Small film crews want moving shots close to actors and through doorways. Open propellers keep them at a distance, and large camera drones don't fit the space. They need a ducted eight-rotor drone of the 5-inch propeller class that carries a small cinema camera and is flown through a pilot camera.

If one rotor stops, the drone must still come down under control with the camera on. The crew sets the camera's tilt by hand before take-off, and it must hold at full throttle. Footage must show no rotor shake. Crews fly in dry weather, land on rough ground and repair on location with hand tools. They must be able to change a broken arm with the electronics left assembled.

It is a mid-priced product: cost matters, but less than a lost camera. The maker is a small equipment firm with machining, sheet-metal, woodworking, plastics, rubber, printing and electronics shops. Ordinary suppliers provide castings, forgings, extrusions, motors and hardware.

| Subject | Target or limit |
|---|---|
| Volume | 400 a year |
| Payload | 1.5 kg |
| Mass with battery, without camera | at most 2.2 kg |
| Travel case, without camera | 350 x 350 mm, 260 mm high |
| Full thrust | at least twice the loaded weight |
| Loaded hover | at least 3 minutes |
| Camera tilt | 0 to 20° upward, or more |
| Battery, owned by crews | 22.2 V, 5,000 mAh, 140 x 50 x 48 mm, 720 g |
| Gap under battery | at least 10 mm |
| Guarding | no blade exposed from the side |
| Landing | one foot first, with camera, no damage |
| Cinema camera | 1/4-20 screw |
| Pilot camera | 19 mm wide, M2 screws in its sides |
| Spare boards | M3 screws on a 30.5 mm square |
| Spare motors | four M3 holes on a 16 mm circle |

**Design reasoning**

**What the camera asks of the rotors**

1. **Loads.** I budget 1.92 kg without the camera. Loaded weight is (1.92 + 1.5) x 9.81 = 34 N, or 8.4 N for each quarter of the craft. Full throttle and a landing on one foot set the structural loads.

**Eight 5-inch ducts in a 350 mm case**

2. **Four coaxial pairs.** A duct for this propeller is 155 mm across its lip. Eight in a flat ring would measure 560 mm, and a square of eight round an empty middle 465 mm. Pairs at (±80, ±80) measure 315 mm over the ducts and leave 5 mm between lips. The price is that the lower rotors work in the wash of the upper ones. The two of each pair turn against each other, and so do neighbours, so yaw brings no roll.

3. **One duct moulding for both levels.** Throat radius is 65.5 mm, which leaves about 2 mm at the blade tips. The wall is 1.2 mm with one hoop rib. Four bosses slide over 5 mm posts, which are as long as the bosses, so the screws tighten on metal. At 3,200 ducts a year a polycarbonate moulding pays for its tool. It asks for draft in the bosses, cored webs and rounded rib roots.

4. **Drives.** These are bought 2207 motors of 1,750 rpm/V with direct propellers; a gearbox would only add mass.

| Case | Needed per rotor | Available |
|---|---|---|
| Loaded hover, 17,700 rpm | 0.07 N m | 0.11 N m lasting |
| Full throttle, 29,000 rpm | 0.18 N m | 0.20 N m peak |
| Partner stopped, hover | 2 x 0.07 = 0.14 N m | 0.20 N m peak |

   Thrust grows with speed squared: (29,000/17,700)² = 2.7 times the weight, or 91 N. The last case exceeds the lasting rating, so it allows a prompt landing and no more.

**A frame that air can pass**

5. **Phenolic laminate plates.** Aluminium weighs about twice as much for the same plate. Carbon-fibre laminate is stiffer, but it costs more, conducts under chafed leads and shades antennas. Phenolic laminate insulates and routes cleanly. Its bending strength is about 100 MPa.

6. **Arms 13 x 5 mm.** Each carries 91/4 = 23 N, 84 mm beyond its root screw, whose hole leaves 9.8 mm of width: 23 x 84 / (9.8 x 5²/6) = 47 MPa. At 3 mm thick that would be 131 MPa. A wider arm would block more of the duct. Forked braces and the 2 mm links tie the ducts into a ring. An arm alone would bend about 4 mm at full throttle, so the assembled frame's stiffness needs a test.

7. **Lower motor on its own plate.** Two screws hold it under the arm. The two motor patterns are turned 45° to each other, and each set of screw heads sits in pockets in the opposite plate.

8. **Legs.** The pack hangs under the ducts, so the legs are 65.5 mm long with their feet. I take the whole 34 N sideways at one foot. The 4.8 mm spigot of the 7075 insert then bears 34 x 64.5 / 10.9 = 201 MPa, of about 500. The 7/5 mm phenolic tube bears 34 x 48.5 / 24.9 = 66 MPa where the insert ends. The tube is the weaker part, and a harder knock breaks it first. Upward, 34 N at the foot would put 34 x 156 / 40.8 = 130 MPa in an arm alone, at its root screw: too much. Ducts, braces and links share that load; before release their share and the hole's notch effect must be worked out, or the arm thickened.

**A camera that stays over the rotors' centre**

9. **Camera on top, in the middle.** Ahead of the ducts it would sit about 213 mm out. With the pack in the middle, the loaded craft's centre would then lie 1.5 x 213 / 3.42 = 93 mm ahead, beyond the front rotors at 80 mm, so it couldn't hover. On top, the plate's middle stays within about 7 mm of the craft's centre at any tilt; a tall camera's own centre moves back further.

10. **Tilt by hinge and clamp.** A powered mount adds mass for a setting made on the ground. A row of holes gives only steps. The plate turns on a bar between two cheeks, and two knobs clamp a second bar 80 mm away in curved slots. Full throttle puts 1.5 x 9.81 x 2.7 = 40 N on the plate's middle, hence 10 N on each knob, or 16 N with the camera on the foremost hole, 65 mm from the hinge. The plate's weakest section, 33 mm from the hinge, bears 20 x 33 / (40 x 3²/6) = 11 MPa. A hand torque of 0.1 N m clamps with 0.1/(0.2 x 0.003) = 167 N, and friction of 0.2 on one face alone holds 33 N.

11. **Eight silicone dampers** button into the deck and the cradle base. A slack cable tie through each keeps the cradle on if a damper pulls out.

**Current through a narrow middle**

12. **Stacked boards.** Only 37 mm remain from the centre to the ducts' nearest bosses. One board with eight channels would need about twice the area of a 44 mm board. Square to the frame, its corners would reach 44 mm; turned by 45°, it would cover the arms' root screws, 29 mm from the centre. So two four-channel controllers and the flight controller stack on four M3 screws. They are open, as the craft flies dry.

13. **Leads.** Three 20 AWG leads from each motor run along the arms under tape and pass between the ducts. Each controller has its own 10 AWG pair to the battery plug. Eight motors at 36 A peak take 288 A, and the plug bears 300 A briefly. A tie on the battery plate holds the leads; the plug hangs free behind the pack, where two hands can part it.

**Making**

- Routed phenolic laminate: arms, motor plates and braces 5 mm; deck, cheeks and camera plate 3 mm; the other plates and links 2 mm. Inside corners suit a 2 mm cutter, and the cheeks' nut slots a 1 mm one. Leg tubes are sawn.
- Moulded: polycarbonate ducts, TPU feet, silicone dampers.
- Printed PA12: antenna fork, socket holders, pilot camera bracket and a tray for a satellite module, which the crew may add. Their numbers are too small for tools.
- Turned aluminium: posts, cross bars, leg inserts. Milled aluminium: hinge and clamp blocks.
- Boards: FR4, assembled in the electronics shop.
- Bought: motors, propellers, radio and video modules, plugs, knobs, fasteners. Screws at the ducts need a dry nylon patch, not in the model yet, as liquid thread lock cracks polycarbonate.

**Assembly and repair**

1. Put the motors on arms and motor plates, and join these.
2. Clamp arms and braces between the centre plates.
3. Stack the boards, soldering each controller before the next covers it.
4. Fit socket holders, receiver, video and pilot camera.
5. Fit posts, lower ducts, legs and upper ducts, then links, with tray and antenna fork, and battery plate.
6. Fit propellers, deck and cradle; close the damper ties.
7. Strap in the battery and plug it in.

For repair, the camera and the two knobs come off and the camera plate swings up. Four screws reached through the cradle base then release deck and cradle together. With the deck, the battery plate, the links beside it and its own ducts, posts, leg, motors and lead tape off, an arm slides outward off the stack screw, once that is slackened and the root screw is out. As drawn, the root screw's head meets the lower speed controller after 4 mm, and it must rise 10. The controllers' corners must be cut back by about 2 mm.

**Check against the brief**

| Target | Verdict |
|---|---|
| 400 a year | processes chosen for it; shop hours to be worked out |
| Payload 1.5 kg | arms, plate and drives bear it by calculation; dampers to be tested |
| Mass 2.2 kg | estimated 1.92 kg; to be weighed |
| Case 350 x 350 x 260 | met: 315 x 317, with the video antenna; 230 high at full tilt |
| Thrust twice the weight | 2.7 calculated; to be tested |
| Hover 3 minutes | about 4.1 from 80% of the pack at an estimated 58 A; to be tested |
| Tilt 20° | met: 0 to 25° |
| Tilt holds | friction suffices by calculation; the knobs under vibration to be tested |
| Crews' battery | met, once its lead has the matching QS8 socket |
| Gap 10 mm | met: 12.3 under the straps |
| Side guarding | met: blades lie within the ducts' height |
| Landing on one foot | not shown: insert and tube bear 34 N sideways by calculation, an arm alone doesn't bear it upward; to be tested once that is settled |
| One rotor stopped | torque suffices briefly; to be tested |
| No rotor shake | to be tested |
| Arm change | missed until the controllers' corners are cut back; then to be tested with hand tools |
| Camera screw | met: 6.5 mm holes, except those over the hinge bar |
| Pilot camera | met |
| Board and motor patterns | met |
| Dry-weather use | met with open boards |
| Middle price | not costed |

**Trade-offs and an open hazard.** The deck's damper eyes reach about 11 mm over the upper throats, and the pack's edges 11 mm under the lower outlets. The ducts are open above and below, so fingers can still enter there. This stays open: the model has no grilles, and the buyer must be asked whether crews need them. There is no fuse, since a blown one would drop the craft; the radio's arming switch stops the motors, and pulling the plug isolates it.

design.py (build123d, millimetres) builds the pieces and their assembly, and ends with product, the parts list, where each made piece names the folder of its shop programs. Its other words: bodies: what moves as one, the first standing still; joins: how the copies of a body hold; joints: a tree, each at 0 in the pose drawn; stops: copies that meet at the end of a range; cables: drawn only; order: each copy with the way it comes from, and how far; show: about six seconds of the product at work; carries: the load of its use; yearly: how many are made in a year; spec: the ratings, loads, sizes and flows of such a product; drives: what moves each axis; tools: tool points with their payload; balances: it walks, flies, swims or balances. Part 1 of 2:

FILE: design.py
"""Ducted coaxial eight-rotor camera drone, 5-inch class. The nose is +x."""

import math

from build123d import *


# Layout
MOTOR_XY = 80
BOSS_R = 72  # four bosses on each duct, one pair in line with the arm
LEG_H, DUCT_H, ARM_T = 65.5, 37, 5
THIN_T, THICK_T = 2, 3
MOTOR_R = MOTOR_XY * math.sqrt(2)
POST_IN, POST_OUT = MOTOR_XY - BOSS_R / math.sqrt(2), MOTOR_XY + BOSS_R / math.sqrt(2)
Z_ARM = LEG_H + DUCT_H
Z_UPPER = Z_ARM + ARM_T
Z_TOP = Z_UPPER + DUCT_H
M2_CLEAR, M3_CLEAR, CLINCH_HOLE = 2.2, 3.2, 4.2
CORNER_R, RELIEF_R = 1.1, 0.55  # left by the 2 mm and the 1 mm router cutter
SHEET_PLAY = 0.3  # more than sheet and router stray

# Ducts and posts
THROAT_R, OUTLET_R, LIP_R, DUCT_WALL = 65.5, 66, 77.5, 1.2  # the upper propeller runs in the throat, the lower one halfway to the outlet
THROAT_Z, FLARE_R, BOSS_PROUD = 20, 17.5, 0.5
RIB_Z, RIB_R, RIB_ROOT_R, BLEND_R = 13, 70, DUCT_WALL / 2, 1
BOSS_D, BOSS_BORE, BOSS_WEB, BOSS_DRAFT = 8.4, 6.2, 6, 0.55
BOSS_CORE_R, BOSS_CORE_D, BOSS_CORE_H = 69.5, 3.8, 25
POST_D, POST_L, POST_THREAD, STUD_L = 5, DUCT_H, 8, 16  # as long as the boss, so that the end screws tighten on metal
KNURL_D, KNURL_END = 4.8, 3  # turned down, so that the knurl rises no higher than the post's ends

# Arms, braces and centre plates
ROOT_R, ARM_HALF, PAD_HALF, BRACE_HALF, EYE_R = 17, 6.5, 12.5, 5.5, 4.5
ARM_SCREW_R = 29
BRACE_SCREW_R, BRACE_HOLE_R = (22, 41), (101, 110)
PLATE_SCREW_X = (-26, 17)  # from the motor's axis
SPARE_HOLE_R = 161
LUG_X, LUG_Y = 129, 12.5
LINK_HOLE_X, LINK_HOLE_Y = 120, 10
HEAD_POCKET_D, HEAD_POCKET_H = 6.2, 2
TAPE_R, TAPE_L = 72, 16

# Legs
LEG_D, LEG_BORE = 7, 5
INSERT_D, INSERT_L, INSERT_FLANGE_T, INSERT_SEAT_D, INSERT_SEAT_L = 4.8, 16, 1, 5.9, 4
FOOT_D, FOOT_H, FOOT_SOLE = 18, 20, 3

# Bought 2207 motor
MOTOR_PCD = 16
SCALLOP_AT, SCALLOP_R = 12.4, 5.8
BASE_D, BASE_T, BASE_SHOULDER_D, BASE_TUBE_D, BASE_STEP_D = 22, 3.4, 12.4, 10.96, 7.8
BEARING_BORE, BEARING_D, BEARING_W, BEARING_SEAT_D = 4, 9, 4, 8.99  # 684
BEARING_Z = (2, 9.5)
BASE_H = BEARING_Z[1] + BEARING_W
STATOR_D, STATOR_BORE, STATOR_H, STATOR_Z, TEETH, TOOTH_W = 22, 11, 7, 5.8, 12, 1.7
POLES, AIR_GAP = 14, 0.2
BELL_D, RING_BORE, RING_Z, RING_H = 27.4, 25.4, 5.2, 9
SPIGOT_D, SPIGOT_BORE, SPIGOT_H = 25.36, 23.4, 1.1
BELL_Z, BELL_FLOOR, BELL_RIM, BELL_CROWN, SEAT_Z, SEAT_D, SPOKES = RING_Z + RING_H, 15.1, 16.9, 17.6, 18, 10, 6
COLLAR_D, COLLAR_T, SHAFT_D, SHAFT_PRESS_D, SHAFT_TOP, SHAFT_THREAD, SHAFT_TAP = 6.5, 0.8, 5, 5.03, 32, 8, 5

# Bought 5 x 5.5 inch propeller. The centroids of a blade's sections lie on one line that rises a degree outward, so that the centrifugal pull
# cancels the bending by thrust: at 29,000 rpm the blade bears 11 MPa of pull and 14 MPa in all, and in a loaded hover 6 MPa.
HUB_D, HUB_H, HUB_BORE, HUB_CORE_D, BLADES, PITCH, STEEPEST = 13.5, 7, 5.1, 2, 3, 139.7, 28
TRAILING_EDGE, CAMBER, CENTROID = 0.3, 0.04, 0.44  # the last two are shares of the width
BLADE = [  # radius, y of the leading edge, width in plan, z of the centroid, thickness; the root flares into the hub, and the tip is turned down
    (4.5, 3.9, 8.8, 3.3, 4), (8, 4, 9, 3.35, 3.3), (12, 4.4, 10, 3.4, 2.6), (16.5, 5.1, 11.6, 3.5, 2.1), (21, 5.7, 13, 3.55, 1.7), (26, 6.1, 13.9, 3.65, 1.5),
    (31, 6.2, 14, 3.75, 1.3), (36, 6, 13.5, 3.85, 1.2), (41, 5.6, 12.6, 3.95, 1.1), (46, 5.1, 11.5, 4.1, 1), (50.5, 4.7, 10.4, 4.2, 0.95), (54.5, 4.3, 9.5, 4.3, 0.9),
    (57.5, 4, 8.9, 4.3, 0.85), (60, 3.4, 8.2, 4.2, 0.8), (61.8, 1.4, 6.5, 3.5, 0.7), (63.2, -2.2, 3.4, 2.1, 0.6)]

# Dampers and cradle
DAMPER_XY = (53, 22)
DAMPER_D, DAMPER_NECK, DAMPER_BORE, DAMPER_GAP, FLANGE_D, FLANGE_T, LOBE_R = 15.5, 10, 6, 14.5, 14.5, 1.5, 9.2
DAMPER_TIE_W, DAMPER_TIE_T, DAMPER_TIE_SLACK = 2.5, 1, 1
Z_DECK = Z_TOP + THICK_T
Z_CRADLE = Z_DECK + DAMPER_GAP + THIN_T
BAR_D, BAR_L, BAR_BORE, BAR_THREAD = 5.9, 98, 6, 9
CHEEK_Y = (BAR_L + THICK_T) / 2
CHEEK_SCREW_X, CHEEK_NUT_Z, TAB_X, TAB_W = (-40, 0, 40), 4, 8.3, 6
NUT_SLOT_W, NUT_SLOT_H, SCREW_SLOT_H = 5.7, 4.6, 10.6
CROSS_BARS = [(-22, 12), (35, 12)]
HINGE_X, HINGE_Z, CLAMP_R = -38.5, 19, 80
TILT, TILT_MAX = 15.5, 25
BLOCK_W, BLOCK_T, SADDLE_R, BLOCK_HOLE_X, BLOCK_HOLE_Y = 23, 4.5, 5, 8, 44
HINGE_PITCH, CLAMP_PITCH = 21, 16
CAMERA_HOLE, SINK_D = 6.5, 6.8  # passes a 1/4-20 camera screw; ISO 10642 M3 heads
KNOB_D, KNOB_H, KNOB_STUD = 14, 11, 10

# Holders
HOLDER_H, SMA_HOLE, SMA_LEAN = 8, 6.5, 30  # SMA bulkhead socket
SMA_COLLAR_H, SMA_WALL, SMA_THREAD, SMA_PITCH, SMA_THREAD_L = 12.5, 3, 6.35, 0.706, 11  # 1/4-36 thread
SMA_FLATS, SMA_POCKET, SMA_NUT_H, SMA_MATED = 8, 8.4, 2, 5  # an SMA plug seats on the socket's face after 5 mm of thread
FORK_EYE_X, FORK_EYE_Y, FORK_EYE_R, FORK_BORE = 138.5, 14.3, 4, 3.4
SOCKET_BOSS_H, BRACKET_T, PILOT_WALL = 5, 2, 3
PILOT_X, PILOT_Z, PILOT_L, PILOT_W, PILOT_TILT, PILOT_MAX = 120, 12, 11, 19, 15, 30  # 19 mm micro camera

# Electronics and battery
STACK_PITCH, STACK_SCREW_L, BOARD_HOLE, BOARD_T, GROMMET_H, NUT_H = 30.5, 42, 4, 1.6, 8, 2.4  # 30.5 x 30.5 stack
ESC_L, ESC_W, ESC_TAB_L, ESC_TAB_W, ESC_TAB_Y, ESC_TAB_HOLE, FC_W = 44, 44, 7, 8, 5.5, 3.2, 38
PHASE_PAD_X, PHASE_PAD_Y, ESC_CORNER_R = (2.1, 6.3, 10.5), 20.2, 8.2
Z_STACK = Z_UPPER + THIN_T + NUT_H
Z_BOARDS = [Z_STACK + k * GROMMET_H + (GROMMET_H - BOARD_T) / 2 for k in range(3)]
CAN_D, CAN_L, CAN_X = 10, 20, -46.5
PLUG_X, PLUG_Z, PLUG_L, PLUG_W, PLUG_H, PLUG_POLE_Y, PLUG_DEPTH, SOCKET_L = -106, 22, 26, 35, 17, 9, 14, 20  # QS8; x is its mouth
LEAD_D, LEAD_PITCH, TIE_X, TIE_W, TIE_T = 5, 5.2, -64, 3.6, 1.1  # four 10 AWG leads side by side
BATTERY, BATTERY_X, PAD_T = (140, 50, 48), 6, 2
STRAP_X, STRAP_W, STRAP_T = 14, 20, 1.2
Z_BATTERY = LEG_H - THIN_T - PAD_T
RECEIVER, RECEIVER_R, VIDEO, VIDEO_R, SOCKET_OFFSET = (18, 12, 4), 79, (26, 20, 5), 98, 6  # on the rear and the left brace
USB, USB_R, DIPOLE_L = (22, 13, 8), 109, 64

UP = (Align.CENTER, Align.CENTER, Align.MIN)
DOWN = (Align.CENTER, Align.CENTER, Align.MAX)
FLIP = Rot(180, 0, 0)
QUARTERS = [(1, -1), (-1, -1), (-1, 1), (1, 1)]  # front right, rear right, rear left, front left
SIDES = (0, 90, 180, 270)


def outline(corners):
    """A face through corners (x, y) or (x, y, radius)."""
    with BuildSketch() as face:
        with BuildLine():
            FilletPolyline(*[c[:2] for c in corners], radius=[c[2] if len(c) > 2 else 0 for c in corners], close=True)
        make_face()
    return face.sketch if face.sketch.faces()[0].normal_at().Z > 0 else Sketch([-face.sketch.faces()[0]])


def both_sides(corners):
    """The corners and their mirror image about the x axis."""
    return [*corners, *[(x, -y, *r) for x, y, *r in reversed(corners) if y]]


def four_sides(corners):
    """The corners of one eighth, mirrored and turned into a whole outline."""
    side = [*[(x, -y, *r) for x, y, *r in reversed(corners)], *corners]
    return [(c * x - s * y, s * x + c * y, *r) for c, s in ((1, 0), (0, 1), (-1, 0), (0, -1)) for x, y, *r in side]


def square(half):
    return [(x * half, y * half) for x, y in QUARTERS]


def polar(radius, angle):
    return radius * math.cos(math.radians(angle)), radius * math.sin(math.radians(angle))


def turned(corners):
    """A solid about z from its half section (radius, z)."""
    with BuildPart() as body:
        revolve(Plane.XZ * outline(corners), Axis.Z)
    return body.part


DAMPERS = four_sides([DAMPER_XY])
STACK_HOLES = square(STACK_PITCH / 2)
ARM_SCREWS = square(ARM_SCREW_R / math.sqrt(2))
INNER_BRACE_SCREWS, OUTER_BRACE_SCREWS = ([polar(r, a) for a in SIDES] for r in BRACE_SCREW_R)
INNER_POSTS, OUTER_POSTS, SIDE_POSTS = square(POST_IN), square(POST_OUT), four_sides([(POST_OUT, POST_IN)])




def motor_pad(start, end):
    """One side of the swelling under a motor."""
    return [(-22, start, 12), (-8, PAD_HALF, 10), (8, PAD_HALF, 10), (18, end, 6)]


def make_arm():
    """Along x, with the upper motor's axis at the origin."""
    root, tip = ROOT_R - MOTOR_R, BOSS_R + EYE_R
    swelling = [(-BOSS_R + x, ARM_HALF + out, 4) for x, out in ((-7, 0), (-2.5, M3_CLEAR / 2), (2.5, M3_CLEAR / 2), (7, 0))]  # makes up for the inner post's hole
    with BuildPart() as arm:
        with BuildSketch():
            add(outline(both_sides([(root, ARM_HALF, 2), *swelling, *motor_pad(ARM_HALF, 5.5), (tip, EYE_R, 4.3)])))
            along = [ARM_SCREW_R - MOTOR_R, -BOSS_R, *PLATE_SCREW_X, SPARE_HOLE_R - MOTOR_R, BOSS_R]
            with Locations(*[(x, 0) for x in along]):
                Circle(M3_CLEAR / 2, mode=Mode.SUBTRACT)
            with PolarLocations(MOTOR_PCD / 2, 4, 45):
                Circle(M3_CLEAR / 2, mode=Mode.SUBTRACT)
            Circle(3, mode=Mode.SUBTRACT)
            SlotCenterPoint((root, 0), (STACK_PITCH / math.sqrt(2) - MOTOR_R, 0), M3_CLEAR, mode=Mode.SUBTRACT)  # slides off the stack screw
        extrude(amount=ARM_T)
        with PolarLocations(MOTOR_PCD / 2, 4):  # room for the lower motor's screw heads
            Cylinder(HEAD_POCKET_D / 2, HEAD_POCKET_H, align=UP, mode=Mode.SUBTRACT)
    return arm.part


def make_motor_plate():
    with BuildPart() as plate:
        with BuildSketch():
            add(outline(both_sides([(PLATE_SCREW_X[0] - EYE_R, ARM_HALF, 4), *motor_pad(ARM_HALF, 5.5)[:3], (PLATE_SCREW_X[1] + EYE_R, 3.5, 4)])))
            with Locations(*[(x, 0) for x in PLATE_SCREW_X]):
                Circle(M3_CLEAR / 2, mode=Mode.SUBTRACT)
            with PolarLocations(MOTOR_PCD / 2, 4):
                Circle(M3_CLEAR / 2, mode=Mode.SUBTRACT)
            Circle(3, mode=Mode.SUBTRACT)
        extrude(amount=ARM_T)
        with Locations((0, 0, ARM_T)), PolarLocations(MOTOR_PCD / 2, 4, 45):  # room for the upper motor's screw heads
            Cylinder(HEAD_POCKET_D / 2, HEAD_POCKET_H, align=DOWN, mode=Mode.SUBTRACT)
    return plate.part


def make_brace():
    """The fork that ties two neighbouring ducts to the centre; its lugs carry a holder."""
    eye, lug = EYE_R * math.sqrt(2), 3.8
    with BuildPart() as brace:
        with BuildSketch():
            add(outline(both_sides([
                (ROOT_R, BRACE_HALF, 2), (99, BRACE_HALF, 15), (POST_OUT, POST_IN + eye, 4.3), (POST_OUT + eye, POST_IN, 4.3), (124.5, LUG_Y + lug, 1.5),
                (LUG_X + lug, LUG_Y + lug, 3.6), (LUG_X + lug, LUG_Y - lug, 3.6), (119, LUG_Y - lug, 2), (116, 0, 8)])))
            with Locations(*[(r, 0) for r in BRACE_SCREW_R], *both_sides([(POST_OUT, POST_IN), (LUG_X, LUG_Y)])):
                Circle(M3_CLEAR / 2, mode=Mode.SUBTRACT)
            with Locations(*[(r, 0) for r in BRACE_HOLE_R]):
                Circle(M2_CLEAR / 2, mode=Mode.SUBTRACT)
            for side in (1, -1):
                with Locations((117.5, 17 * side)):
                    SlotOverall(20, 3, rotation=44 * side, mode=Mode.SUBTRACT)
        extrude(amount=ARM_T)
    return brace.part


def centre_plate(nut_hole):
    """A star that fits between the lips of the lower ducts."""
    with BuildPart() as plate:
        with BuildSketch():
            add(outline(four_sides([(46, BRACE_HALF, 4.5), (30, 7.5, 4), (28.5, 19, 4)])))
            Circle(10, mode=Mode.SUBTRACT)
            with Locations(*STACK_HOLES, *OUTER_BRACE_SCREWS):
                Circle(M3_CLEAR / 2, mode=Mode.SUBTRACT)
            with Locations(*ARM_SCREWS, *INNER_BRACE_SCREWS):
                Circle(nut_hole / 2, mode=Mode.SUBTRACT)
            with PolarLocations(31.5, 4):
                SlotOverall(9, 3, mode=Mode.SUBTRACT)
        extrude(amount=THIN_T)
    return plate.part


def make_middle_plate():
    return centre_plate(M3_CLEAR)


def make_bottom_plate():
    return centre_plate(CLINCH_HOLE)


def make_battery_plate():
    with BuildPart() as plate:
        with BuildSketch():
            tongue = [(-42, 15, 4), (TIE_X - 6, 15, 3)]  # the battery plug's leads are tied down on it
            add(outline(both_sides([(42, 16, 4), (34, 33, 4), (25, 42, 3), (-25, 42, 3), (-34, 33, 4), *tongue])))
            with Locations(*INNER_POSTS):
                Circle(M3_CLEAR / 2, mode=Mode.SUBTRACT)
            with Locations(*both_sides([(TIE_X, 2 * LEAD_PITCH + TIE_T / 2)])):
                SlotCenterToCenter(TIE_W, 2 * CORNER_R, mode=Mode.SUBTRACT)
            with GridLocations(2 * STRAP_X, BATTERY[1] + STRAP_T, 2, 2):
                SlotOverall(STRAP_W + 3, 2.6, mode=Mode.SUBTRACT)
            with GridLocations(2 * STRAP_X, 0, 2, 1):
                RectangleRounded(14, 30, 4, mode=Mode.SUBTRACT)
        extrude(amount=THIN_T)
    return plate.part


def lobed(face):
    """The face with an eye for each damper."""
    with BuildSketch() as plan:
        add(face)
        with Locations(*DAMPERS):
            Circle(LOBE_R)
        fillet([v for v in plan.vertices() if any(abs(math.dist((v.X, v.Y), d) - LOBE_R) < 1e-4 for d in DAMPERS) and face.distance_to(v) < 1e-4], 3)
        with Locations(*DAMPERS):
            Circle(DAMPER_NECK / 2, mode=Mode.SUBTRACT)
    return plan.sketch


def make_deck():
    with BuildPart() as deck:
        with BuildSketch():
            add(lobed(outline(four_sides([(52, 28)]))))
            with Locations(*INNER_POSTS):
                Circle(M3_CLEAR / 2, mode=Mode.SUBTRACT)
            with PolarLocations(40.5, 4):
                SlotOverall(28, 9, rotation=90, mode=Mode.SUBTRACT)
            with GridLocations(0, 48, 1, 2):
                RectangleRounded(34, 12, 4, mode=Mode.SUBTRACT)
        extrude(amount=THICK_T)
    return deck.part


def make_cradle_base():
    with BuildPart() as base:
        with BuildSketch():
            add(lobed(outline([(50.5 * x, 54.5 * y, 1) for x, y in QUARTERS])))
            Circle(38, mode=Mode.SUBTRACT)
            with PolarLocations(MOTOR_R - BOSS_R - 3, 4, 45):  # ways for a key to the deck screws
                SlotCenterToCenter(6, 4, mode=Mode.SUBTRACT)
            with Locations(*both_sides([(x, CHEEK_Y) for x in CHEEK_SCREW_X])):
                Circle(M3_CLEAR / 2, mode=Mode.SUBTRACT)
            with GridLocations(2 * TAB_X, 2 * CHEEK_Y, 2, 2):
                SlotCenterToCenter(TAB_W + 2 * CORNER_R, THICK_T + SHEET_PLAY, mode=Mode.SUBTRACT)
            with GridLocations(84, 76, 2, 2):
                RectangleRounded(10, 11, 2, mode=Mode.SUBTRACT)
            with GridLocations(86, 20, 2, 2):
                SlotOverall(6, 3, rotation=90, mode=Mode.SUBTRACT)
            with GridLocations(78, 50, 2, 2):
                Circle(2.5, mode=Mode.SUBTRACT)
            with GridLocations(60, 72, 2, 2):
                Circle(3, mode=Mode.SUBTRACT)
        extrude(amount=THIN_T)
    return base.part


def nut_slot(x):
    """The corners of a T-slot in the cheek's foot; the screw's tip runs on past the nut."""
    neck, half, top = M3_CLEAR / 2, NUT_SLOT_W / 2, CHEEK_NUT_Z + NUT_SLOT_H
    side = [(neck, 0), (neck, CHEEK_NUT_Z), (half, CHEEK_NUT_Z), (half, top, RELIEF_R), (neck, top), (neck, SCREW_SLOT_H, RELIEF_R)]
    return [*[(x - u, *rest) for u, *rest in side], *[(x + u, *rest) for u, *rest in reversed(side)]]


NUT_RELIEFS = [(x + side * NUT_SLOT_W / 2, CHEEK_NUT_Z + RELIEF_R) for x in CHEEK_SCREW_X for side in (1, -1)]


def make_cheek():
    """Flat, with its foot on the x axis; the tabs stand in the cradle base."""
    r, damper = CORNER_R, DAMPER_XY[1]

    def relief(x):
        return [(x - 9, 0), (x - 7.6, FLANGE_T + 0.3, r), (x + 7.6, FLANGE_T + 0.3, r), (x + 9, 0)]

    def tab(x):
        return [(x - TAB_W / 2, 0, r), (x - TAB_W / 2, -THIN_T, 0.5), (x + TAB_W / 2, -THIN_T, 0.5), (x + TAB_W / 2, 0, r)]

    rear, middle, front = CHEEK_SCREW_X
    foot = [(-46.5, 0), *nut_slot(rear), *relief(-damper), *tab(-TAB_X), *nut_slot(middle), *tab(TAB_X), *relief(damper), *nut_slot(front), (49.5, 0)]
    crest = [(49.5, 36, 70), (41, 56.8, 5), (29, 56.8, 5), (29, 31, 10), (19, 21.5, 10), (-30, 21.5, 6), (-37, 26, 5), (-43.5, 23.5, 4), (-43, 17, 4), (-46.5, 12, 4)]
    with BuildPart() as cheek:
        with BuildSketch():
            add(outline(foot + crest))
            with Locations(*NUT_RELIEFS):
                Circle(RELIEF_R, mode=Mode.SUBTRACT)  # the cutter runs out sideways and leaves the nut's seat flat
            with Locations((HINGE_X, HINGE_Z), *CROSS_BARS):
                Circle(M3_CLEAR / 2, mode=Mode.SUBTRACT)
            with BuildLine(mode=Mode.PRIVATE):
                slack = math.degrees(SHEET_PLAY / 2 / CLAMP_R)
                sweep_of_knob = CenterArc((HINGE_X, HINGE_Z), CLAMP_R, slack, TILT_MAX - 2 * slack)
            SlotArc(sweep_of_knob, M3_CLEAR + SHEET_PLAY, mode=Mode.SUBTRACT)
            for x, z, length in ((29, 19, 9), (32, 24.5, 7), (33.5, 30, 4)):
                with Locations((x, z)):
                    SlotOverall(length, 2.2, mode=Mode.SUBTRACT)
        extrude(amount=THICK_T)
    return cheek.part


def block_holes(pitch):
    return [(x, BLOCK_HOLE_Y - y) for x in (-BLOCK_HOLE_X, BLOCK_HOLE_X) for y in (0, pitch)]


CAMERA_PLATE_SCREWS = both_sides([*block_holes(HINGE_PITCH), *[(x + CLAMP_R, y) for x, y in block_holes(CLAMP_PITCH)]])


def make_camera_plate():
    """The hinge line is x = 0."""
    row, step = [-10.6 + 12.4 * k + (1.7 if k > 3 else 0) for k in range(7)], 6.2
    with BuildPart() as plate:
        with BuildSketch():
            add(outline(both_sides([
                (-16.5, 7, 3), (-12.5, 12.5, 2), (-18.5, 19, 3), (-18.5, 48.5, 2), (-3.5, 48.5, 1), (-2, 46.8, 1.5), (2, 46.8, 1.5), (3.5, 48.5, 1), (27, 48.5, 4),
                (35, 37.5, 4), (63, 37.5, 4), (69, 48.5, 3), (95, 48.5, 5), (95, 21.5, 4), (81, 21.5, 3), (77.7, 7, 10)])))
            with Locations(*[(x, 0) for x in row], *both_sides([(x + step, 11) for x in row[:3]] + [(x + step, 11) for x in row[3:6]])):
                Circle(CAMERA_HOLE / 2, mode=Mode.SUBTRACT)
            for x, y, length, width, angle in ((-14.7, 33, 22, 3, 90), (24.8, 33, 22, 3, 90), (33.4, 26.5, 13, 4, 90), (17.6, 24.5, 11.5, 3.8, 90), (50.6, 21.7, 22, 3, 0), (50.6, 32, 22, 3, 0)):
                with Locations((x, y), (x, -y)):
                    SlotOverall(length, width, rotation=angle, mode=Mode.SUBTRACT)
            for x, y, radius, sides, angle in ((0.5, 33.6, 6.8, 6, 30), (15.5, 37.2, 4.8, 6, 30), (CLAMP_R, 36, 5.6, 4, 0)):
                for side in (1, -1):
                    add(outline([(x + u, side * y + v, 1.5) for u, v in (polar(radius, angle + 360 * k / sides) for k in range(sides))]), mode=Mode.SUBTRACT)
            with Locations((10.4, 29.4), (10.4, -29.4)):
                Circle(1.25, mode=Mode.SUBTRACT)
            for side in (1, -1):
                add(outline([(64.5, 19.3 * side, CORNER_R), (76.3, 19.3 * side, CORNER_R), (73.2, 4.5 * side, CORNER_R)]), mode=Mode.SUBTRACT)
        extrude(amount=THICK_T)
        with Locations(*[(x, y, THICK_T) for x, y in CAMERA_PLATE_SCREWS]):
            CounterSinkHole(M3_CLEAR / 2, SINK_D / 2, counter_sink_angle=90)
    return plate.part


def link_outline(shoulder, waist, eye):
    """The bow between two duct bosses."""
    corner = eye * math.sqrt(2)
    return outline(both_sides([(waist, 0, 50), (113.5, shoulder, 5), (POST_OUT - 0.5, POST_IN + corner, eye - 0.2), (POST_OUT + corner, POST_IN + 0.5, eye - 0.2), (124, 12, 25)]))


def make_upper_link():
    with BuildPart() as link:
        with BuildSketch():
            add(link_outline(16.5, 117, 3.6))
            with Locations(*both_sides([(POST_OUT, POST_IN)])):
                Circle(M3_CLEAR / 2, mode=Mode.SUBTRACT)
            with Locations(*both_sides([(LINK_HOLE_X, LINK_HOLE_Y)])):
                Circle(M2_CLEAR / 2, mode=Mode.SUBTRACT)
        extrude(amount=THIN_T)
    return link.part


def make_lower_link():
    with BuildPart() as link:
        with BuildSketch():
            add(link_outline(19, 118, 4.2))
            with Locations(*both_sides([(POST_OUT, POST_IN)])):
                Circle(M3_CLEAR / 2, mode=Mode.SUBTRACT)
            for side in (1, -1):
                add(outline([(117.5, 17.5 * side, 1.8), (122, 13.5 * side, 1.8), (132.5, 28.5 * side, CORNER_R)]), mode=Mode.SUBTRACT)
        extrude(amount=THIN_T)
    return link.part


# Ducts, posts and legs


def make_duct():
    """One moulding serves above and below; the inlet is up."""
    low, top, centre = BOSS_PROUD, DUCT_H - BOSS_PROUD, THROAT_R + FLARE_R
    inner_lip = (centre - math.sqrt(FLARE_R ** 2 - (top - THROAT_Z) ** 2), top)
    outer_lip = (LIP_R, THROAT_Z + math.sqrt((FLARE_R - DUCT_WALL) ** 2 - (centre - LIP_R) ** 2))
    taper = math.tan(math.radians(BOSS_DRAFT))
    with BuildPart() as duct:
        with BuildSketch(Plane.XZ):
            with BuildLine():
                Polyline((THROAT_R, THROAT_Z), (OUTLET_R, low), (OUTLET_R + DUCT_WALL, low), (THROAT_R + DUCT_WALL, THROAT_Z))
                RadiusArc((THROAT_R + DUCT_WALL, THROAT_Z), outer_lip, FLARE_R - DUCT_WALL)
                Polyline(outer_lip, (LIP_R, top), inner_lip)
                RadiusArc(inner_lip, (THROAT_R, THROAT_Z), -FLARE_R)
            make_face()
        revolve(axis=Axis.Z)
        with PolarLocations(BOSS_R, 4, 45):
            Cone(BOSS_D / 2, BOSS_D / 2 - DUCT_H * taper, DUCT_H, align=UP)
        web = outline([(OUTLET_R + 0.7, low), (BOSS_R - 1, low), (BOSS_R - 1, 30), (69.3, 30), (THROAT_R + 1.1, 24), (THROAT_R + 0.7, THROAT_Z)])
        for angle in SIDES:
            extrude(Rot(0, 0, angle + 45) * Plane.XZ.location * web, BOSS_WEB / 2, both=True)
        fillet([edge for edge in duct.edges() if edge.geom_type not in (GeomType.LINE, GeomType.CIRCLE)], BLEND_R)  # the bosses flow into the wall, inside and out
        revolve(Plane.XZ * outline([(OUTLET_R, RIB_Z - 0.75), (RIB_R, RIB_Z - 0.5, 0.4), (RIB_R, RIB_Z + 0.5, 0.4), (OUTLET_R, RIB_Z + 0.75)]), Axis.Z)
        roots = [edge for edge in duct.edges(Select.LAST).filter_by(GeomType.CIRCLE) if OUTLET_R < edge.radius < OUTLET_R + DUCT_WALL and abs(edge.arc_center.Z - RIB_Z) < 1]
        fillet(roots, RIB_ROOT_R)  # polycarbonate cracks from a sharp corner
        with PolarLocations(BOSS_R, 4, 45):  # the bosses slide over the posts
            Cone(BOSS_BORE / 2, BOSS_BORE / 2 - DUCT_H * taper, DUCT_H, align=UP, mode=Mode.SUBTRACT)
        with PolarLocations(BOSS_CORE_R, 4, 45):  # the webs are cored from below
            Cone(BOSS_CORE_D / 2, BOSS_CORE_D / 2 - BOSS_CORE_H * taper, BOSS_CORE_H, align=UP, mode=Mode.SUBTRACT)
    return duct.part


def tapped_hole(thread):
    """M3, from z = 0 upward; the drill goes four pitches deeper."""
    return turned([(0, 0), (1.5, 0), (1.5, thread), (1.25, thread), (1.25, thread + 2), (0, thread + 2.75)])


def tapped_bar(diameter, length, thread):
    """Tapped from both ends."""
    with BuildPart() as bar:
        Cylinder(diameter / 2, length, align=UP)
        chamfer(bar.edges().filter_by(GeomType.CIRCLE), 0.3)
        with Locations(Location(), Pos(0, 0, length) * FLIP):
            add(tapped_hole(thread), mode=Mode.SUBTRACT)
    return bar.part


def make_post():
    """Knurled for the fingers."""
    end, waist, run_out = POST_D / 2, KNURL_D / 2, KNURL_END - 0.5
    with BuildPart() as post:
        add(tapped_bar(POST_D, POST_L, POST_THREAD))
        revolve(Plane.XZ * outline([(end, run_out), (waist, KNURL_END), (waist, POST_L - KNURL_END), (end, POST_L - run_out)]), Axis.Z, mode=Mode.SUBTRACT)
    return post.part


def make_cross_bar():
    return tapped_bar(BAR_D, BAR_L, BAR_THREAD)


def make_leg():
    with BuildPart() as leg:
        with BuildSketch():
            Circle(LEG_D / 2)
            Circle(LEG_BORE / 2, mode=Mode.SUBTRACT)
        extrude(amount=LEG_H - INSERT_FLANGE_T - FOOT_SOLE)
    return leg.part


def make_leg_insert():
    """Bonded into the leg, it runs on through the duct's boss as its post and screws on under the arm; z = 0 is the foot of the boss."""
    spigot, seat, post, low = INSERT_D / 2, INSERT_SEAT_D / 2, POST_D / 2, -INSERT_FLANGE_T - INSERT_L
    with BuildPart() as insert:
        section = [(0, low), (spigot - 0.3, low), (spigot, low + 0.3), (spigot, -INSERT_FLANGE_T), (LEG_D / 2, -INSERT_FLANGE_T), (LEG_D / 2, 0), (seat, 0), (seat, INSERT_SEAT_L),
                   (post, INSERT_SEAT_L + 2), (post, POST_L - 0.3), (post - 0.3, POST_L), (0, POST_L)]
        revolve(Plane.XZ * outline(section), Axis.Z)
        with Locations(Pos(0, 0, POST_L) * FLIP):
            add(tapped_hole(POST_THREAD), mode=Mode.SUBTRACT)
    return insert.part


def make_foot():
    socket = LEG_D / 2 - 0.1
    with BuildPart() as foot:
        section = [(0, 0), (FOOT_D / 2 - 1, 0), (FOOT_D / 2, 1), (FOOT_D / 2, 4, 1), (5.25, 8, 5), (5.25, FOOT_H - 1.5, 2), (4.4, FOOT_H),
                   (socket + 0.3, FOOT_H), (socket, FOOT_H - 0.5), (socket, FOOT_SOLE), (0, FOOT_SOLE)]
        revolve(Plane.XZ * outline(section), Axis.Z)
    return foot.part


# Cradle fittings


def make_damper():
    """z = 0 is the top of the deck."""
    body, neck, flange, bore = DAMPER_D / 2, DAMPER_NECK / 2, FLANGE_D / 2, DAMPER_BORE / 2
    low, top = -THICK_T, DAMPER_GAP + THIN_T
    lower_half = [(neck, 0), (flange, 0), (flange, 2.2), (flange - 0.8, 3), (body, 4.5, 1.5)]
    with BuildPart() as damper:
        section = [(bore, low - FLANGE_T), (flange, low - FLANGE_T, 0.7), (flange, low), (neck, low), *lower_half,
                   *[(r, DAMPER_GAP - z, *rest) for r, z, *rest in reversed(lower_half)], (neck, top), (flange, top), (flange, top + FLANGE_T, 0.7), (bore, top + FLANGE_T)]
        revolve(Plane.XZ * outline(section), Axis.Z)
    return damper.part


def block_length(pitch):
    return BAR_L - 2 * SHEET_PLAY - 2 * BLOCK_HOLE_Y + pitch


def bar_block(pitch):
    """A saddle round a cross bar on the y axis, with four M3 holes for the camera plate."""
    length = block_length(pitch)
    with BuildPart() as block:
        with BuildSketch():
            RectangleRounded(BLOCK_W, length, 3.5)
            with GridLocations(2 * BLOCK_HOLE_X, pitch, 2, 2):
                Circle(1.5, mode=Mode.SUBTRACT)
        extrude(amount=BLOCK_T)
        with BuildSketch(Plane.XZ):
            Circle(SADDLE_R)
            Rectangle(BLOCK_W, BLOCK_W, align=(Align.CENTER, Align.MIN), mode=Mode.SUBTRACT)
        extrude(amount=length / 2, both=True)
        Cylinder(BAR_BORE / 2, length, rotation=(90, 0, 0), mode=Mode.SUBTRACT)
        chamfer([e for e in block.edges().filter_by(GeomType.CIRCLE) if abs(e.radius - BAR_BORE / 2) < 1e-6], 0.3)
    return block.part


def make_hinge_block():
    return bar_block(HINGE_PITCH)


def make_clamp_block():
    return bar_block(CLAMP_PITCH)


def make_knob():
    with BuildPart() as knob:
        revolve(Plane.XZ * outline([(0, -KNOB_STUD), (1.5, -KNOB_STUD), (1.5, 0), (4.5, 0), (4.5, 2), (KNOB_D / 2, 2), (KNOB_D / 2, KNOB_H - 1.1, 1), (3, KNOB_H, 14), (0, KNOB_H)]), Axis.Z)
        with Locations((0, 0, 2)), PolarLocations(KNOB_D / 2 + 0.5, 12):
            Cylinder(1, KNOB_H, align=UP, mode=Mode.SUBTRACT)
    return knob.part


# Printed holders: each stands on z = 0, placed in plan as on the front brace or link


def make_satellite_tray():
    ears = both_sides([(86.5, 12)])
    with BuildPart() as tray:
        with BuildSketch():
            add(outline(both_sides([(86.5, 14), (120, 14, 1.5), (123.5, 11, 1.5), (123.5, 8.5, 1.5), (118, 5, 2)])))
            with Locations(*ears):
                Circle(3)
        extrude(amount=HOLDER_H)
        with BuildSketch(Plane.XY.offset(1.5)):
            add(outline(both_sides([(90, 12.4, 0.5), (116, 12.4, 0.5)])))
        extrude(amount=HOLDER_H, mode=Mode.SUBTRACT)
        with Locations((88, 0, 3.5)):
            Box(6, 10, 3, mode=Mode.SUBTRACT)  # way out for the module's lead
        with Locations(*[(x, y, HOLDER_H) for x, y in ears]):
            CounterBoreHole(M2_CLEAR / 2, 2, 1.5)
        with Locations(*both_sides([(LINK_HOLE_X, LINK_HOLE_Y)])):
            Cylinder(M2_CLEAR / 2, HOLDER_H, align=UP, mode=Mode.SUBTRACT)
    return tray.part


def make_antenna_fork():
    """Two eyes for the receiver's T antenna."""
    with BuildPart() as fork:
        with BuildSketch():
            add(outline(both_sides([(119.5, 7), (121, 13), (131, 16.5, 6), (FORK_EYE_X, 17), (FORK_EYE_X, 12), (131, 11.5, 6), (124.5, 5, 6)])))
            for side in (1, -1):
                with Locations((128.5, 13 * side)):
                    SlotOverall(8, 1.6, rotation=20 * side, mode=Mode.SUBTRACT)
        extrude(amount=HOLDER_H - 2)
        with Locations(*both_sides([(LINK_HOLE_X, LINK_HOLE_Y)])):
            Cylinder(3.8, HOLDER_H - 1, align=UP)
            Cylinder(M2_CLEAR / 2, HOLDER_H, align=UP, mode=Mode.SUBTRACT)
        with Locations(*[(FORK_EYE_X, side * FORK_EYE_Y, FORK_EYE_R) for side in (1, -1)]):
            Cylinder(FORK_EYE_R, 5.4, rotation=(90, 0, 0))
            Cylinder(FORK_BORE / 2, 8, rotation=(90, 0, 0), mode=Mode.SUBTRACT)
    return fork.part


SMA_COLLAR = Pos(136.5, 0, -1.5) * Rot(0, SMA_LEAN, 0)


def make_socket_holder():
    """A leaning collar for an antenna socket."""
    lugs = both_sides([(LUG_X, LUG_Y)])
    with BuildPart() as holder:
        with BuildSketch():
            add(outline(both_sides([(LUG_X - 2.5, LUG_Y), (LUG_X + 2.5, LUG_Y), (133, 6, 3), (139, 5)])))
            with Locations(*lugs):
                Circle(3.9)
        extrude(amount=SOCKET_BOSS_H)
        with Locations(SMA_COLLAR):
            Cylinder(6.8, SMA_COLLAR_H, align=UP)
            with Locations((6.6, 0, 0)):
                Box(2, 3, SMA_COLLAR_H, align=UP)
            Cylinder(SMA_HOLE / 2, 30, mode=Mode.SUBTRACT)
        with BuildSketch(Plane(SMA_COLLAR).offset(SMA_COLLAR_H - SMA_WALL)):  # keeps the socket from turning
            RegularPolygon(SMA_POCKET / 2, 6, major_radius=False)
        extrude(amount=-18, mode=Mode.SUBTRACT)
        with Locations(*lugs):
            Cylinder(M3_CLEAR / 2, SOCKET_BOSS_H, align=UP, mode=Mode.SUBTRACT)
    return holder.part


def make_camera_bracket():
    """The pilot camera meets the ledge when level, and the bridge when fully raised."""
    lugs, half, ledge = both_sides([(LUG_X, LUG_Y)]), PILOT_W / 2, PILOT_Z - PILOT_W / 2
    raised = Pos(PILOT_X, 0, PILOT_Z) * Rot(0, -PILOT_MAX, 0)
    with BuildPart() as bracket:
        with BuildSketch():
            add(outline(both_sides([(123.5, half), (114, half), (114, half + 3), (124, 16, 2), (LUG_X + 3.6, 16, 3.4), (LUG_X + 2, 0, 20)])))
            with Locations(*lugs):
                Circle(M3_CLEAR / 2, mode=Mode.SUBTRACT)
        extrude(amount=BRACKET_T)
        with Locations((123.5, 0, 0)):
            Box(2.3, PILOT_W, ledge, align=(Align.MIN, Align.CENTER, Align.MIN))
        for side in (1, -1):
            with BuildSketch(Plane.XZ.offset(side * half)):
                add(outline([(114, 0), (125.8, 0), (125.8, PILOT_Z + 6, 5), (108, PILOT_Z + 6, 1.5), (108, PILOT_Z - 1, 3)]))
                with Locations((PILOT_X, PILOT_Z)):
                    Circle(M2_CLEAR / 2, mode=Mode.SUBTRACT)
                with Locations((PILOT_X, PILOT_Z - 6)):
                    SlotOverall(6, 2.4, mode=Mode.SUBTRACT)
            extrude(amount=side * PILOT_WALL)
        with Locations(raised * Pos(-(PILOT_L + PILOT_WALL) / 2, 0, 6)):
            Box(PILOT_WALL, PILOT_W, 4)
    return bracket.part


# Motor and propeller, both bought


def make_motor_base():
    """The leads leave between two legs, toward -x."""
    seat, step, tube, low, high = BEARING_SEAT_D / 2, BASE_STEP_D / 2, BASE_TUBE_D / 2, BEARING_Z[0] + BEARING_W, BEARING_Z[1]
    with BuildPart() as base:
        section = [(seat + 0.3, 0), (BASE_D / 2, 0), (BASE_D / 2, BASE_T), (BASE_SHOULDER_D / 2, BASE_T), (BASE_SHOULDER_D / 2, STATOR_Z), (tube, STATOR_Z), (tube, BASE_H - 0.3),
                   (tube - 0.3, BASE_H), (seat + 0.3, BASE_H), (seat, BASE_H - 0.3), (seat, high), (step, high), (step, low), (seat, low), (seat, 0.3)]
        revolve(Plane.XZ * outline(section), Axis.Z)
        with PolarLocations(SCALLOP_AT, 4):
            Cylinder(SCALLOP_R, BASE_T, align=UP, mode=Mode.SUBTRACT)
        with PolarLocations(MOTOR_PCD / 2, 4, 45):
            Cylinder(1.5, BASE_T, align=UP, mode=Mode.SUBTRACT)
    return base.part


def make_stator():
    with BuildPart() as stator:
        with BuildSketch(Plane.XY.offset(STATOR_Z)):
            Circle(STATOR_D / 2)
            Circle(STATOR_D / 2 - 0.8, mode=Mode.SUBTRACT)
            with PolarLocations(STATOR_D / 2, TEETH, 180 / TEETH):
                Rectangle(3, 1.2, mode=Mode.SUBTRACT)
            with PolarLocations(8.5, TEETH):
                Rectangle(4.2, TOOTH_W)
            Circle(6.8)
            Circle(STATOR_BORE / 2, mode=Mode.SUBTRACT)
        extrude(amount=STATOR_H)
    return stator.part


def make_winding():
    """Twelve coils and the ring of wire that joins them."""
    with BuildPart() as coil:
        with BuildSketch(Plane.YZ.offset(7.1)):
            with Locations((0, STATOR_Z + STATOR_H / 2)):
                RectangleRounded(3.5, STATOR_H + 3.4, 1.4)
                Rectangle(TOOTH_W, STATOR_H, mode=Mode.SUBTRACT)
        extrude(amount=2.9)
    with BuildPart() as winding:
        with PolarLocations(0, TEETH):
            add(coil.part)
        with BuildSketch(Plane.XY.offset(STATOR_Z - 1.1)):
            Circle(7.6)
            Circle(6.8, mode=Mode.SUBTRACT)
        extrude(amount=0.8)
    return winding.part


def make_magnets():
    outer, height = RING_BORE / 2 - 0.02, STATOR_H + 0.4
    with BuildPart() as magnets:
        with BuildSketch(Plane.XY.offset(STATOR_Z - 0.2)):
            Circle(outer - 0.2)
            with PolarLocations(outer, POLES):
                Rectangle(4, 1, mode=Mode.SUBTRACT)
            Circle(STATOR_D / 2 + AIR_GAP, mode=Mode.SUBTRACT)
        extrude(amount=height)
        add(turned([(outer - 0.3, STATOR_Z - 0.2), (outer, STATOR_Z - 0.2), (outer, STATOR_Z - 0.2 + height), (outer - 0.3, STATOR_Z - 0.2 + height)]))
    return magnets.part


def make_flux_ring():
    with BuildPart() as ring:
        with BuildSketch(Plane.XY.offset(RING_Z)):
            Circle(BELL_D / 2)
            Circle(RING_BORE / 2, mode=Mode.SUBTRACT)
        extrude(amount=RING_H)
        chamfer(ring.edges().filter_by(GeomType.CIRCLE).sort_by(SortBy.RADIUS)[:2], 0.2)
    return ring.part


def bell_window():
    """The vent between two spokes, about the x axis."""
    with BuildSketch() as window:
        Circle(SPIGOT_BORE / 2 - 0.1)
        Circle(SEAT_D / 2 + 0.6, mode=Mode.SUBTRACT)
        apex = 0.9 / math.sin(math.pi / SPOKES)
        add(outline([(apex, 0), *[(apex + x, y) for x, y in (polar(20, -180 / SPOKES), polar(20, 180 / SPOKES))]]), mode=Mode.INTERSECT)
        fillet(window.vertices().filter_by(lambda v: abs(v.Y) > 0.1), 1.2)
    return window.sketch


def make_bell():
    bore, rim, low = SHAFT_D / 2, BELL_D / 2, BELL_Z - SPIGOT_H
    with BuildPart() as bell:
        section = [(bore + 0.3, BELL_FLOOR), (SPIGOT_BORE / 2, BELL_FLOOR), (SPIGOT_BORE / 2, low), (SPIGOT_D / 2 - 0.2, low), (SPIGOT_D / 2, low + 0.2), (SPIGOT_D / 2, BELL_Z), (rim, BELL_Z),
                   (rim, BELL_RIM - 0.5), (rim - 0.5, BELL_RIM), (SEAT_D / 2 + 0.4, BELL_CROWN), (SEAT_D / 2, SEAT_Z), (bore, SEAT_Z), (bore, BELL_FLOOR + 0.3)]
        revolve(Plane.XZ * outline(section), Axis.Z)
        with BuildSketch():
            with PolarLocations(0, SPOKES):
                add(bell_window())
        extrude(amount=SEAT_Z, mode=Mode.SUBTRACT)
    return bell.part


def make_motor_shaft():
    """The M5 nut clamps propeller and bell against the collar; an M2 screw retains the far end."""
    low, journal, plain, press, collar = BEARING_Z[0], BEARING_BORE / 2, SHAFT_D / 2, SHAFT_PRESS_D / 2, COLLAR_D / 2
    with BuildPart() as shaft:
        section = [(0, low + SHAFT_TAP + 2), (0.8, low + SHAFT_TAP + 1.5), (0.8, low + SHAFT_TAP), (1, low + SHAFT_TAP), (1, low), (journal - 0.3, low), (journal, low + 0.3),
                   (journal, BELL_FLOOR - COLLAR_T), (collar, BELL_FLOOR - COLLAR_T), (collar, BELL_FLOOR), (press, BELL_FLOOR), (press, SEAT_Z - 0.2), (plain, SEAT_Z),
                   (plain, SHAFT_TOP - 0.6), (plain - 0.6, SHAFT_TOP), (1, SHAFT_TOP), (0, SHAFT_TOP - 1)]
        revolve(Plane.XZ * outline(section), Axis.Z)
    return shaft.part


def mean_line(station, share):
    """The point of a section's camber line at that share of its width, for a propeller that turns anticlockwise."""
    radius, lead, width, height, _ = station
    slope = min(PITCH / (2 * math.pi * radius), math.tan(math.radians(STEEPEST)))
    return Vector(radius, lead - width * share, height + width * (slope * (CENTROID - share) + CAMBER * (4 * share * (1 - share) - 0.75)))


def aerofoil(station):
    """A NACA four-digit section with a round nose and a thin trailing edge."""
    def half(s):
        return Vector(0, 0, station[-1] * (1.485 * math.sqrt(s) - 0.63 * s - 1.758 * s ** 2 + 1.421 * s ** 3 - 0.518 * s ** 4) + TRAILING_EDGE / 2 * s ** 2)

    shares = [(k / 6) ** 2 for k in range(7)]
    points = [mean_line(station, s) + half(s) for s in shares[:0:-1]] + [mean_line(station, s) - half(s) for s in shares]
    return Face(Wire([Edge.make_spline(points, parameters=list(range(len(points)))), Edge.make_line(points[-1], points[0])]))


def make_propeller_ccw():
    taper = 0.1
    with BuildPart() as blade:
        loft([aerofoil(station) for station in BLADE])
    with BuildPart() as propeller:
        hub = [(HUB_BORE / 2, 0), (HUB_D / 2 - taper, 0), (HUB_D / 2, HUB_H / 2), (HUB_D / 2 - taper, HUB_H), (HUB_BORE / 2, HUB_H)]
        revolve(Plane.XZ * outline(hub), Axis.Z)
        with PolarLocations(0, BLADES):
            add(blade.part)
        with PolarLocations((HUB_D + HUB_BORE) / 4, BLADES, 60):  # cored from below between the roots
            Cone(HUB_CORE_D / 2, HUB_CORE_D / 2 - taper, HUB_H - 2, align=UP, mode=Mode.SUBTRACT)
    return propeller.part


def make_propeller_cw():
    with BuildPart() as propeller:
        add(make_propeller_ccw())
        mirror(about=Plane.XZ, mode=Mode.REPLACE)
    return propeller.part


# Boards and battery pad


def make_speed_controller():
    """Four channels of 20 A lasting and 50 A in bursts; the battery tabs point to -x, and the round corners let a key reach the root screws."""
    end, inner, outer = -ESC_L / 2, ESC_TAB_Y - ESC_TAB_W / 2, ESC_TAB_Y + ESC_TAB_W / 2
    with BuildPart() as board:
        with BuildSketch():
            add(outline(both_sides([(-end, ESC_W / 2, ESC_CORNER_R), (end, ESC_W / 2, ESC_CORNER_R), (end, outer, 1), (end - ESC_TAB_L, outer, 1), (end - ESC_TAB_L, inner, 1), (end, inner, 1)])))
            with Locations(*STACK_HOLES):
                Circle(BOARD_HOLE / 2, mode=Mode.SUBTRACT)
            with Locations(*both_sides([(end - ESC_TAB_L / 2, ESC_TAB_Y)])):
                Circle(ESC_TAB_HOLE / 2, mode=Mode.SUBTRACT)
        extrude(amount=BOARD_T)
    return board.part


def make_flight_controller():
    with BuildPart() as board:
        with BuildSketch():
            RectangleRounded(FC_W, FC_W, 3.5)
            with Locations(*STACK_HOLES):
                Circle(BOARD_HOLE / 2, mode=Mode.SUBTRACT)
        extrude(amount=BOARD_T)
    return board.part


def make_battery_pad():
    with BuildPart() as pad:
        with BuildSketch():
            RectangleRounded(76, 30, 5)
        extrude(amount=PAD_T)
    return pad.part


# Bought parts


def socket_screw(head, key, depth):
    """A screw from its half section, with a hexagon socket in its top."""
    with BuildPart() as screw:
        revolve(Plane.XZ * outline(head), Axis.Z)
        with BuildSketch(Plane.XY.offset(head[-1][1])):
            RegularPolygon(key / 2, 6, major_radius=False)
        extrude(amount=-depth, mode=Mode.SUBTRACT)
    return screw.part


def make_button_screw(length):
    return socket_screw([(0, -length), (1.15, -length), (1.5, 0.35 - length), (1.5, 0), (2.85, 0), (2.85, 0.3), (2.2, 1.35, 2), (1.3, 1.65), (0, 1.65)], 2, 1.1)


def make_flanged_screw(length):
    return socket_screw([(0, -length), (1.15, -length), (1.5, 0.35 - length), (1.5, 0), (3.45, 0), (3.45, 0.5), (2.6, 0.7), (2.1, 1.4, 1.5), (1.3, 1.65), (0, 1.65)], 2, 1.1)


def make_countersunk_screw(length):
    return socket_screw([(0, -length), (1.2, -length), (1.5, 0.3 - length), (1.5, -1.86), (3.36, 0), (0, 0)], 2, 1.1)


def make_set_screw(length):
    return socket_screw([(0, -length), (1.15, -length), (1.5, 0.35 - length), (1.5, 0), (0, 0)], 1.5, 2)


def make_pan_screw(length):
    with BuildPart() as screw:
        revolve(Plane.XZ * outline([(0, -length), (0.76, -length), (1, 0.24 - length), (1, 0), (2, 0), (2, 1.6, 1), (0, 1.6)]), Axis.Z)
        with Locations((0, 0, 1.6)), PolarLocations(0, 2, 0, 180):
            Box(2, 0.5, 1.6, mode=Mode.SUBTRACT)
    return screw.part


def make_nut(thread, flats, height, collar=0.0, flange=0.0):
    """With a collar it has a nylon insert."""
    with BuildPart() as nut:
        with BuildSketch():
            RegularPolygon(flats / 2, 6, major_radius=False)
        extrude(amount=height)
        if collar:
            add(turned([(0, height), (0.47 * flats, height), (0.47 * flats, height + collar, collar / 2), (0, height + collar)]))
        if flange:
            add(turned([(0, 0), (flange / 2, 0), (flange / 2, 0.6), (0.45 * flats, 1.4), (0, 1.4)]))
        Cylinder(thread / 2, height + collar, align=UP, mode=Mode.SUBTRACT)
    return nut.part


def make_ring(bore, outside, height):
    return turned([(bore / 2, 0), (outside / 2, 0), (outside / 2, height), (bore / 2, height)])

def make_press_nut():
    return turned([(1.5, -0.9), (CLINCH_HOLE / 2, -0.9), (CLINCH_HOLE / 2, 0), (3.15, 0), (3.15, 1.5), (1.5, 1.5)])


def make_o_ring():
    with BuildPart() as ring:
        Torus(BEARING_BORE / 2 + 0.5, 0.5)
    return ring.part


def make_grommet():
    low, high = (GROMMET_H - BOARD_T) / 2, (GROMMET_H + BOARD_T) / 2
    return turned([(1.5, 0), (2.9, 0, 0.6), (2.9, low), (BOARD_HOLE / 2, low), (BOARD_HOLE / 2, high), (2.9, high), (2.9, GROMMET_H, 0.6), (1.5, GROMMET_H)])


def make_capacitor():
    return turned([(0, 0), (CAN_D / 2, 0, 0.6), (CAN_D / 2, CAN_L, 0.6), (0, CAN_L)])


def plug_key(tight=0.0):
    """The keyed section of the QS8 pair, at the plug's mouth."""
    half, high = PLUG_W / 2 - 1.5 + tight, PLUG_H / 2 - 1.5 + tight
    return Plane.YZ * outline([(-half, -high), (half - 4, -high), (half, 4 - high), (half, high - 4), (half - 4, high), (-half, high)])


def plug_body(length):
    """From the mouth, with ribs for the fingers on both sides."""
    with BuildPart() as body:
        with BuildSketch(Plane.YZ):
            RectangleRounded(PLUG_W, PLUG_H, 2)
        extrude(amount=length)
        with Locations((length / 2, 0, 0)), GridLocations(3, PLUG_W, 5, 2):
            Cylinder(0.8, PLUG_H, mode=Mode.SUBTRACT)
    return body.part


def make_battery_plug():
    """It hangs free on its leads, behind the battery and 35 below the ducts, where two hands part it from the socket"""
    with BuildPart() as plug:
        add(plug_body(-PLUG_L))
        extrude(plug_key(), PLUG_DEPTH, dir=(-1, 0, 0), mode=Mode.SUBTRACT)
    return plug.part


def make_battery_socket():
    with BuildPart() as socket:
        add(plug_body(SOCKET_L))
        extrude(plug_key(0.02), PLUG_DEPTH, dir=(-1, 0, 0))
    return socket.part


def tie_loop(length, height, width, thickness):
    """A cable tie round a rectangle in the yz plane, which stands on z = 0."""
    with BuildPart() as loop:
        with BuildSketch(Plane.YZ):
            with Locations((0, height / 2)):
                RectangleRounded(length + 2 * thickness, height + 2 * thickness, thickness)
                Rectangle(length, height, mode=Mode.SUBTRACT)
        extrude(amount=width / 2, both=True)
    return loop.part


def make_plug_tie():
    """Round the plug's leads and through the battery plate; z = 0 is the plate's underside. The head is on top, and the band thinner than the pad."""
    with BuildPart() as tie:
        add(tie_loop(4 * LEAD_PITCH, THIN_T + LEAD_D, TIE_W, TIE_T))
        with Locations((0, 0, THIN_T + LEAD_D)):
            Box(6, 6, 4.5, align=UP)
    return tie.part


def make_damper_tie():
    """Through a damper and round both plates, toward +y: slack in flight, it keeps the cradle on in a knock; z = 0 is the top of the deck."""
    inner, outer = math.sqrt(DAMPER_BORE ** 2 - DAMPER_TIE_W ** 2) / 2, LOBE_R + 0.3
    low, top = -THICK_T - FLANGE_T - DAMPER_TIE_SLACK, DAMPER_GAP + THIN_T + FLANGE_T
    with BuildPart() as tie:
        with Locations((0, (inner + outer) / 2, low)):
            add(tie_loop(outer - inner, top - low, DAMPER_TIE_W, DAMPER_TIE_T))
        with Locations((0, outer, -THICK_T)):
            Box(4.2, 3.2, 4.2, align=(Align.CENTER, Align.MIN, Align.MIN))
    return tie.part


def make_battery():
    with BuildPart() as pack:
        Box(*BATTERY, align=DOWN)
        fillet(pack.edges(), 3)
    return pack.part


def make_strap():
    """A loop round the battery and over the battery plate; z = 0 is the top of the battery."""
    half, top, low = BATTERY[1] / 2, PAD_T + THIN_T, -BATTERY[2]
    with BuildPart() as strap:
        with BuildSketch(Plane.YZ):
            for grow, mode in ((STRAP_T, Mode.ADD), (0, Mode.SUBTRACT)):
                add(outline([(-half - grow, low - grow, 3 + grow), (half + grow, low - grow, 3 + grow), (half + grow, top + grow, 0.6 + grow), (-half - grow, top + grow, 0.6 + grow)]), mode=mode)
        extrude(amount=STRAP_W / 2, both=True)
    return strap.part


def make_tape():
    """Wound round an arm, three leads on its top and three beside it."""
    with BuildPart() as tape:
        with BuildSketch(Plane.YZ):
            for g, mode in ((0.3, Mode.ADD), (0, Mode.SUBTRACT)):
                add(outline([(-ARM_HALF - g, -g), (ARM_HALF, -g), (10.8 + g, -0.8 - g, 1), (10.8 + g, 7.2 + g, 2), (2.4, 7.2 + g, 1), (-ARM_HALF - g, ARM_T + g)]), mode=mode)
        extrude(amount=TAPE_L / 2, both=True)
    return tape.part


def make_pilot_camera():
    """It looks along x and tilts about y; an M2 hole in each side."""
    with BuildPart() as camera:
        Box(PILOT_L, PILOT_W, PILOT_W)
        fillet(camera.edges().filter_by(Axis.X), 2)
        with Locations(Rot(0, 90, 0)):
            add(turned([(0, 5), (5, 5), (5, 8), (6.5, 8), (6.5, 14, 0.6), (4.5, 14), (4, 13.2), (0, 13.6)]))
        with Locations((0, PILOT_W / 2, 0), (0, -PILOT_W / 2, 0)):
            Cylinder(1, 8, rotation=(90, 0, 0), mode=Mode.SUBTRACT)
    return camera.part


def make_module(length, width, height):
    """A shielded radio module."""
    with BuildPart() as module:
        with BuildSketch():
            RectangleRounded(length, width, 1.5)
        extrude(amount=height - 2)
        with Locations((0, 0, height - 2)):
            Box(length - 6, width - 4, 2, align=UP)
    return module.part


def make_radio_antenna():
    """A sleeved 2.4 GHz dipole, snug in the fork's eyes"""
    rod = FORK_BORE / 2 + 0.02
    return turned([(0, -DIPOLE_L / 2), (rod, -DIPOLE_L / 2, 1), (rod, DIPOLE_L / 2, 1), (0, DIPOLE_L / 2)])


def make_antenna_socket():
    """An SMA bulkhead socket; z = 0 is the face of its hexagon"""
    with BuildPart() as socket:
        with BuildSketch():
            RegularPolygon(SMA_FLATS / 2, 6, major_radius=False)
        extrude(amount=-2.5)
        add(turned([(0, -8), (1.8, -8), (1.8, 0), (SMA_THREAD / 2, 0), (SMA_THREAD / 2, SMA_THREAD_L), (0, SMA_THREAD_L)]))
    return socket.part


def make_video_antenna():
    """A stub whose SMA plug seats on the socket's face"""
    return turned([(0, SMA_MATED), (SMA_THREAD / 2, SMA_MATED), (SMA_THREAD / 2, 0), (4.5, 0), (4.5, 8), (3, 8), (3, 10), (5.5, 12), (5.5, 23, 2.5), (0, 23)])


def make_usb_socket():
    """The end of the extension lead: a USB-C mouth toward +x, and two M2 inserts beneath"""
    with BuildPart() as socket:
        Box(*USB, align=UP)
        fillet(socket.edges().filter_by(Axis.X), 1.5)
        with BuildSketch(Plane.YZ.offset(USB[0] / 2)):
            with Locations((0, USB[2] / 2)):
                SlotOverall(8.4, 2.6)
        extrude(amount=-6.5, mode=Mode.SUBTRACT)
        with Locations(*[(r - USB_R, 0) for r in BRACE_HOLE_R]):
            Cylinder(1, 4, align=UP, mode=Mode.SUBTRACT)
    return socket.part


# Places

ARM_ANGLES = [math.degrees(math.atan2(y, x)) for x, y in QUARTERS]
ARMS = [Rot(0, 0, a) * Pos(MOTOR_R, 0, Z_ARM) for a in ARM_ANGLES]
LEAD_SIDES = [x * y for x, y in QUARTERS]  # the side of each arm that faces the controllers' phase pads
MOTORS = [arm * Pos(0, 0, ARM_T) for arm in ARMS] + [arm * Pos(0, 0, -ARM_T) * Rot(0, 0, -45 * side) * FLIP for arm, side in zip(ARMS, LEAD_SIDES)]
ROTOR_NAMES = [f"{level} {corner} rotor" for level in ("upper", "lower") for corner in ("front right", "rear right", "rear left", "front left")]
SENSES = [1, -1, 1, -1, -1, 1, -1, 1]  # 1 is anticlockwise from above; neighbours, and the two of each pair, turn against each other, so that yaw brings no roll
BLADE_ANGLES = [41, 48, 0, 28, 97, 111, 20, 81]
PROPELLERS = [Pos(MOTOR_XY * x, MOTOR_XY * y, z) * Rot(0, 0, angle) for (z, (x, y)), angle in
              zip([(z, q) for z in (Z_UPPER + SEAT_Z, Z_ARM - ARM_T - SEAT_Z - HUB_H) for q in QUARTERS], BLADE_ANGLES)]
LOWER_POSTS = INNER_POSTS + SIDE_POSTS
POSTS = LOWER_POSTS + OUTER_POSTS
TILTED = Pos(HINGE_X, 0, Z_CRADLE + HINGE_Z) * Rot(0, -TILT, 0)
PILOT = Pos(PILOT_X, 0, Z_UPPER + PILOT_Z) * Rot(0, -PILOT_TILT, 0)
OUTWARD = [Rot(90, 0, 0), Rot(-90, 0, 0)]  # z toward the right side, and toward the left
FIXED_BARS = [*CROSS_BARS, (HINGE_X, HINGE_Z)]
KNOBS = [TILTED * Pos(CLAMP_R, 0, 0) * out * Pos(0, 0, BAR_L / 2 + THICK_T) for out in OUTWARD]
REAR_BRACE, LEFT_BRACE = (Rot(0, 0, side) * Pos(0, 0, Z_UPPER) for side in (180, 90))
DIPOLE = Pos(-FORK_EYE_X, 0, Z_TOP + THIN_T + FORK_EYE_R)
SMA = LEFT_BRACE * SMA_COLLAR * Pos(0, 0, SMA_COLLAR_H - SMA_WALL)


def lugs_of(side, z):
    return [Rot(0, 0, side) * Pos(LUG_X, y, z) for y in (-LUG_Y, LUG_Y)]
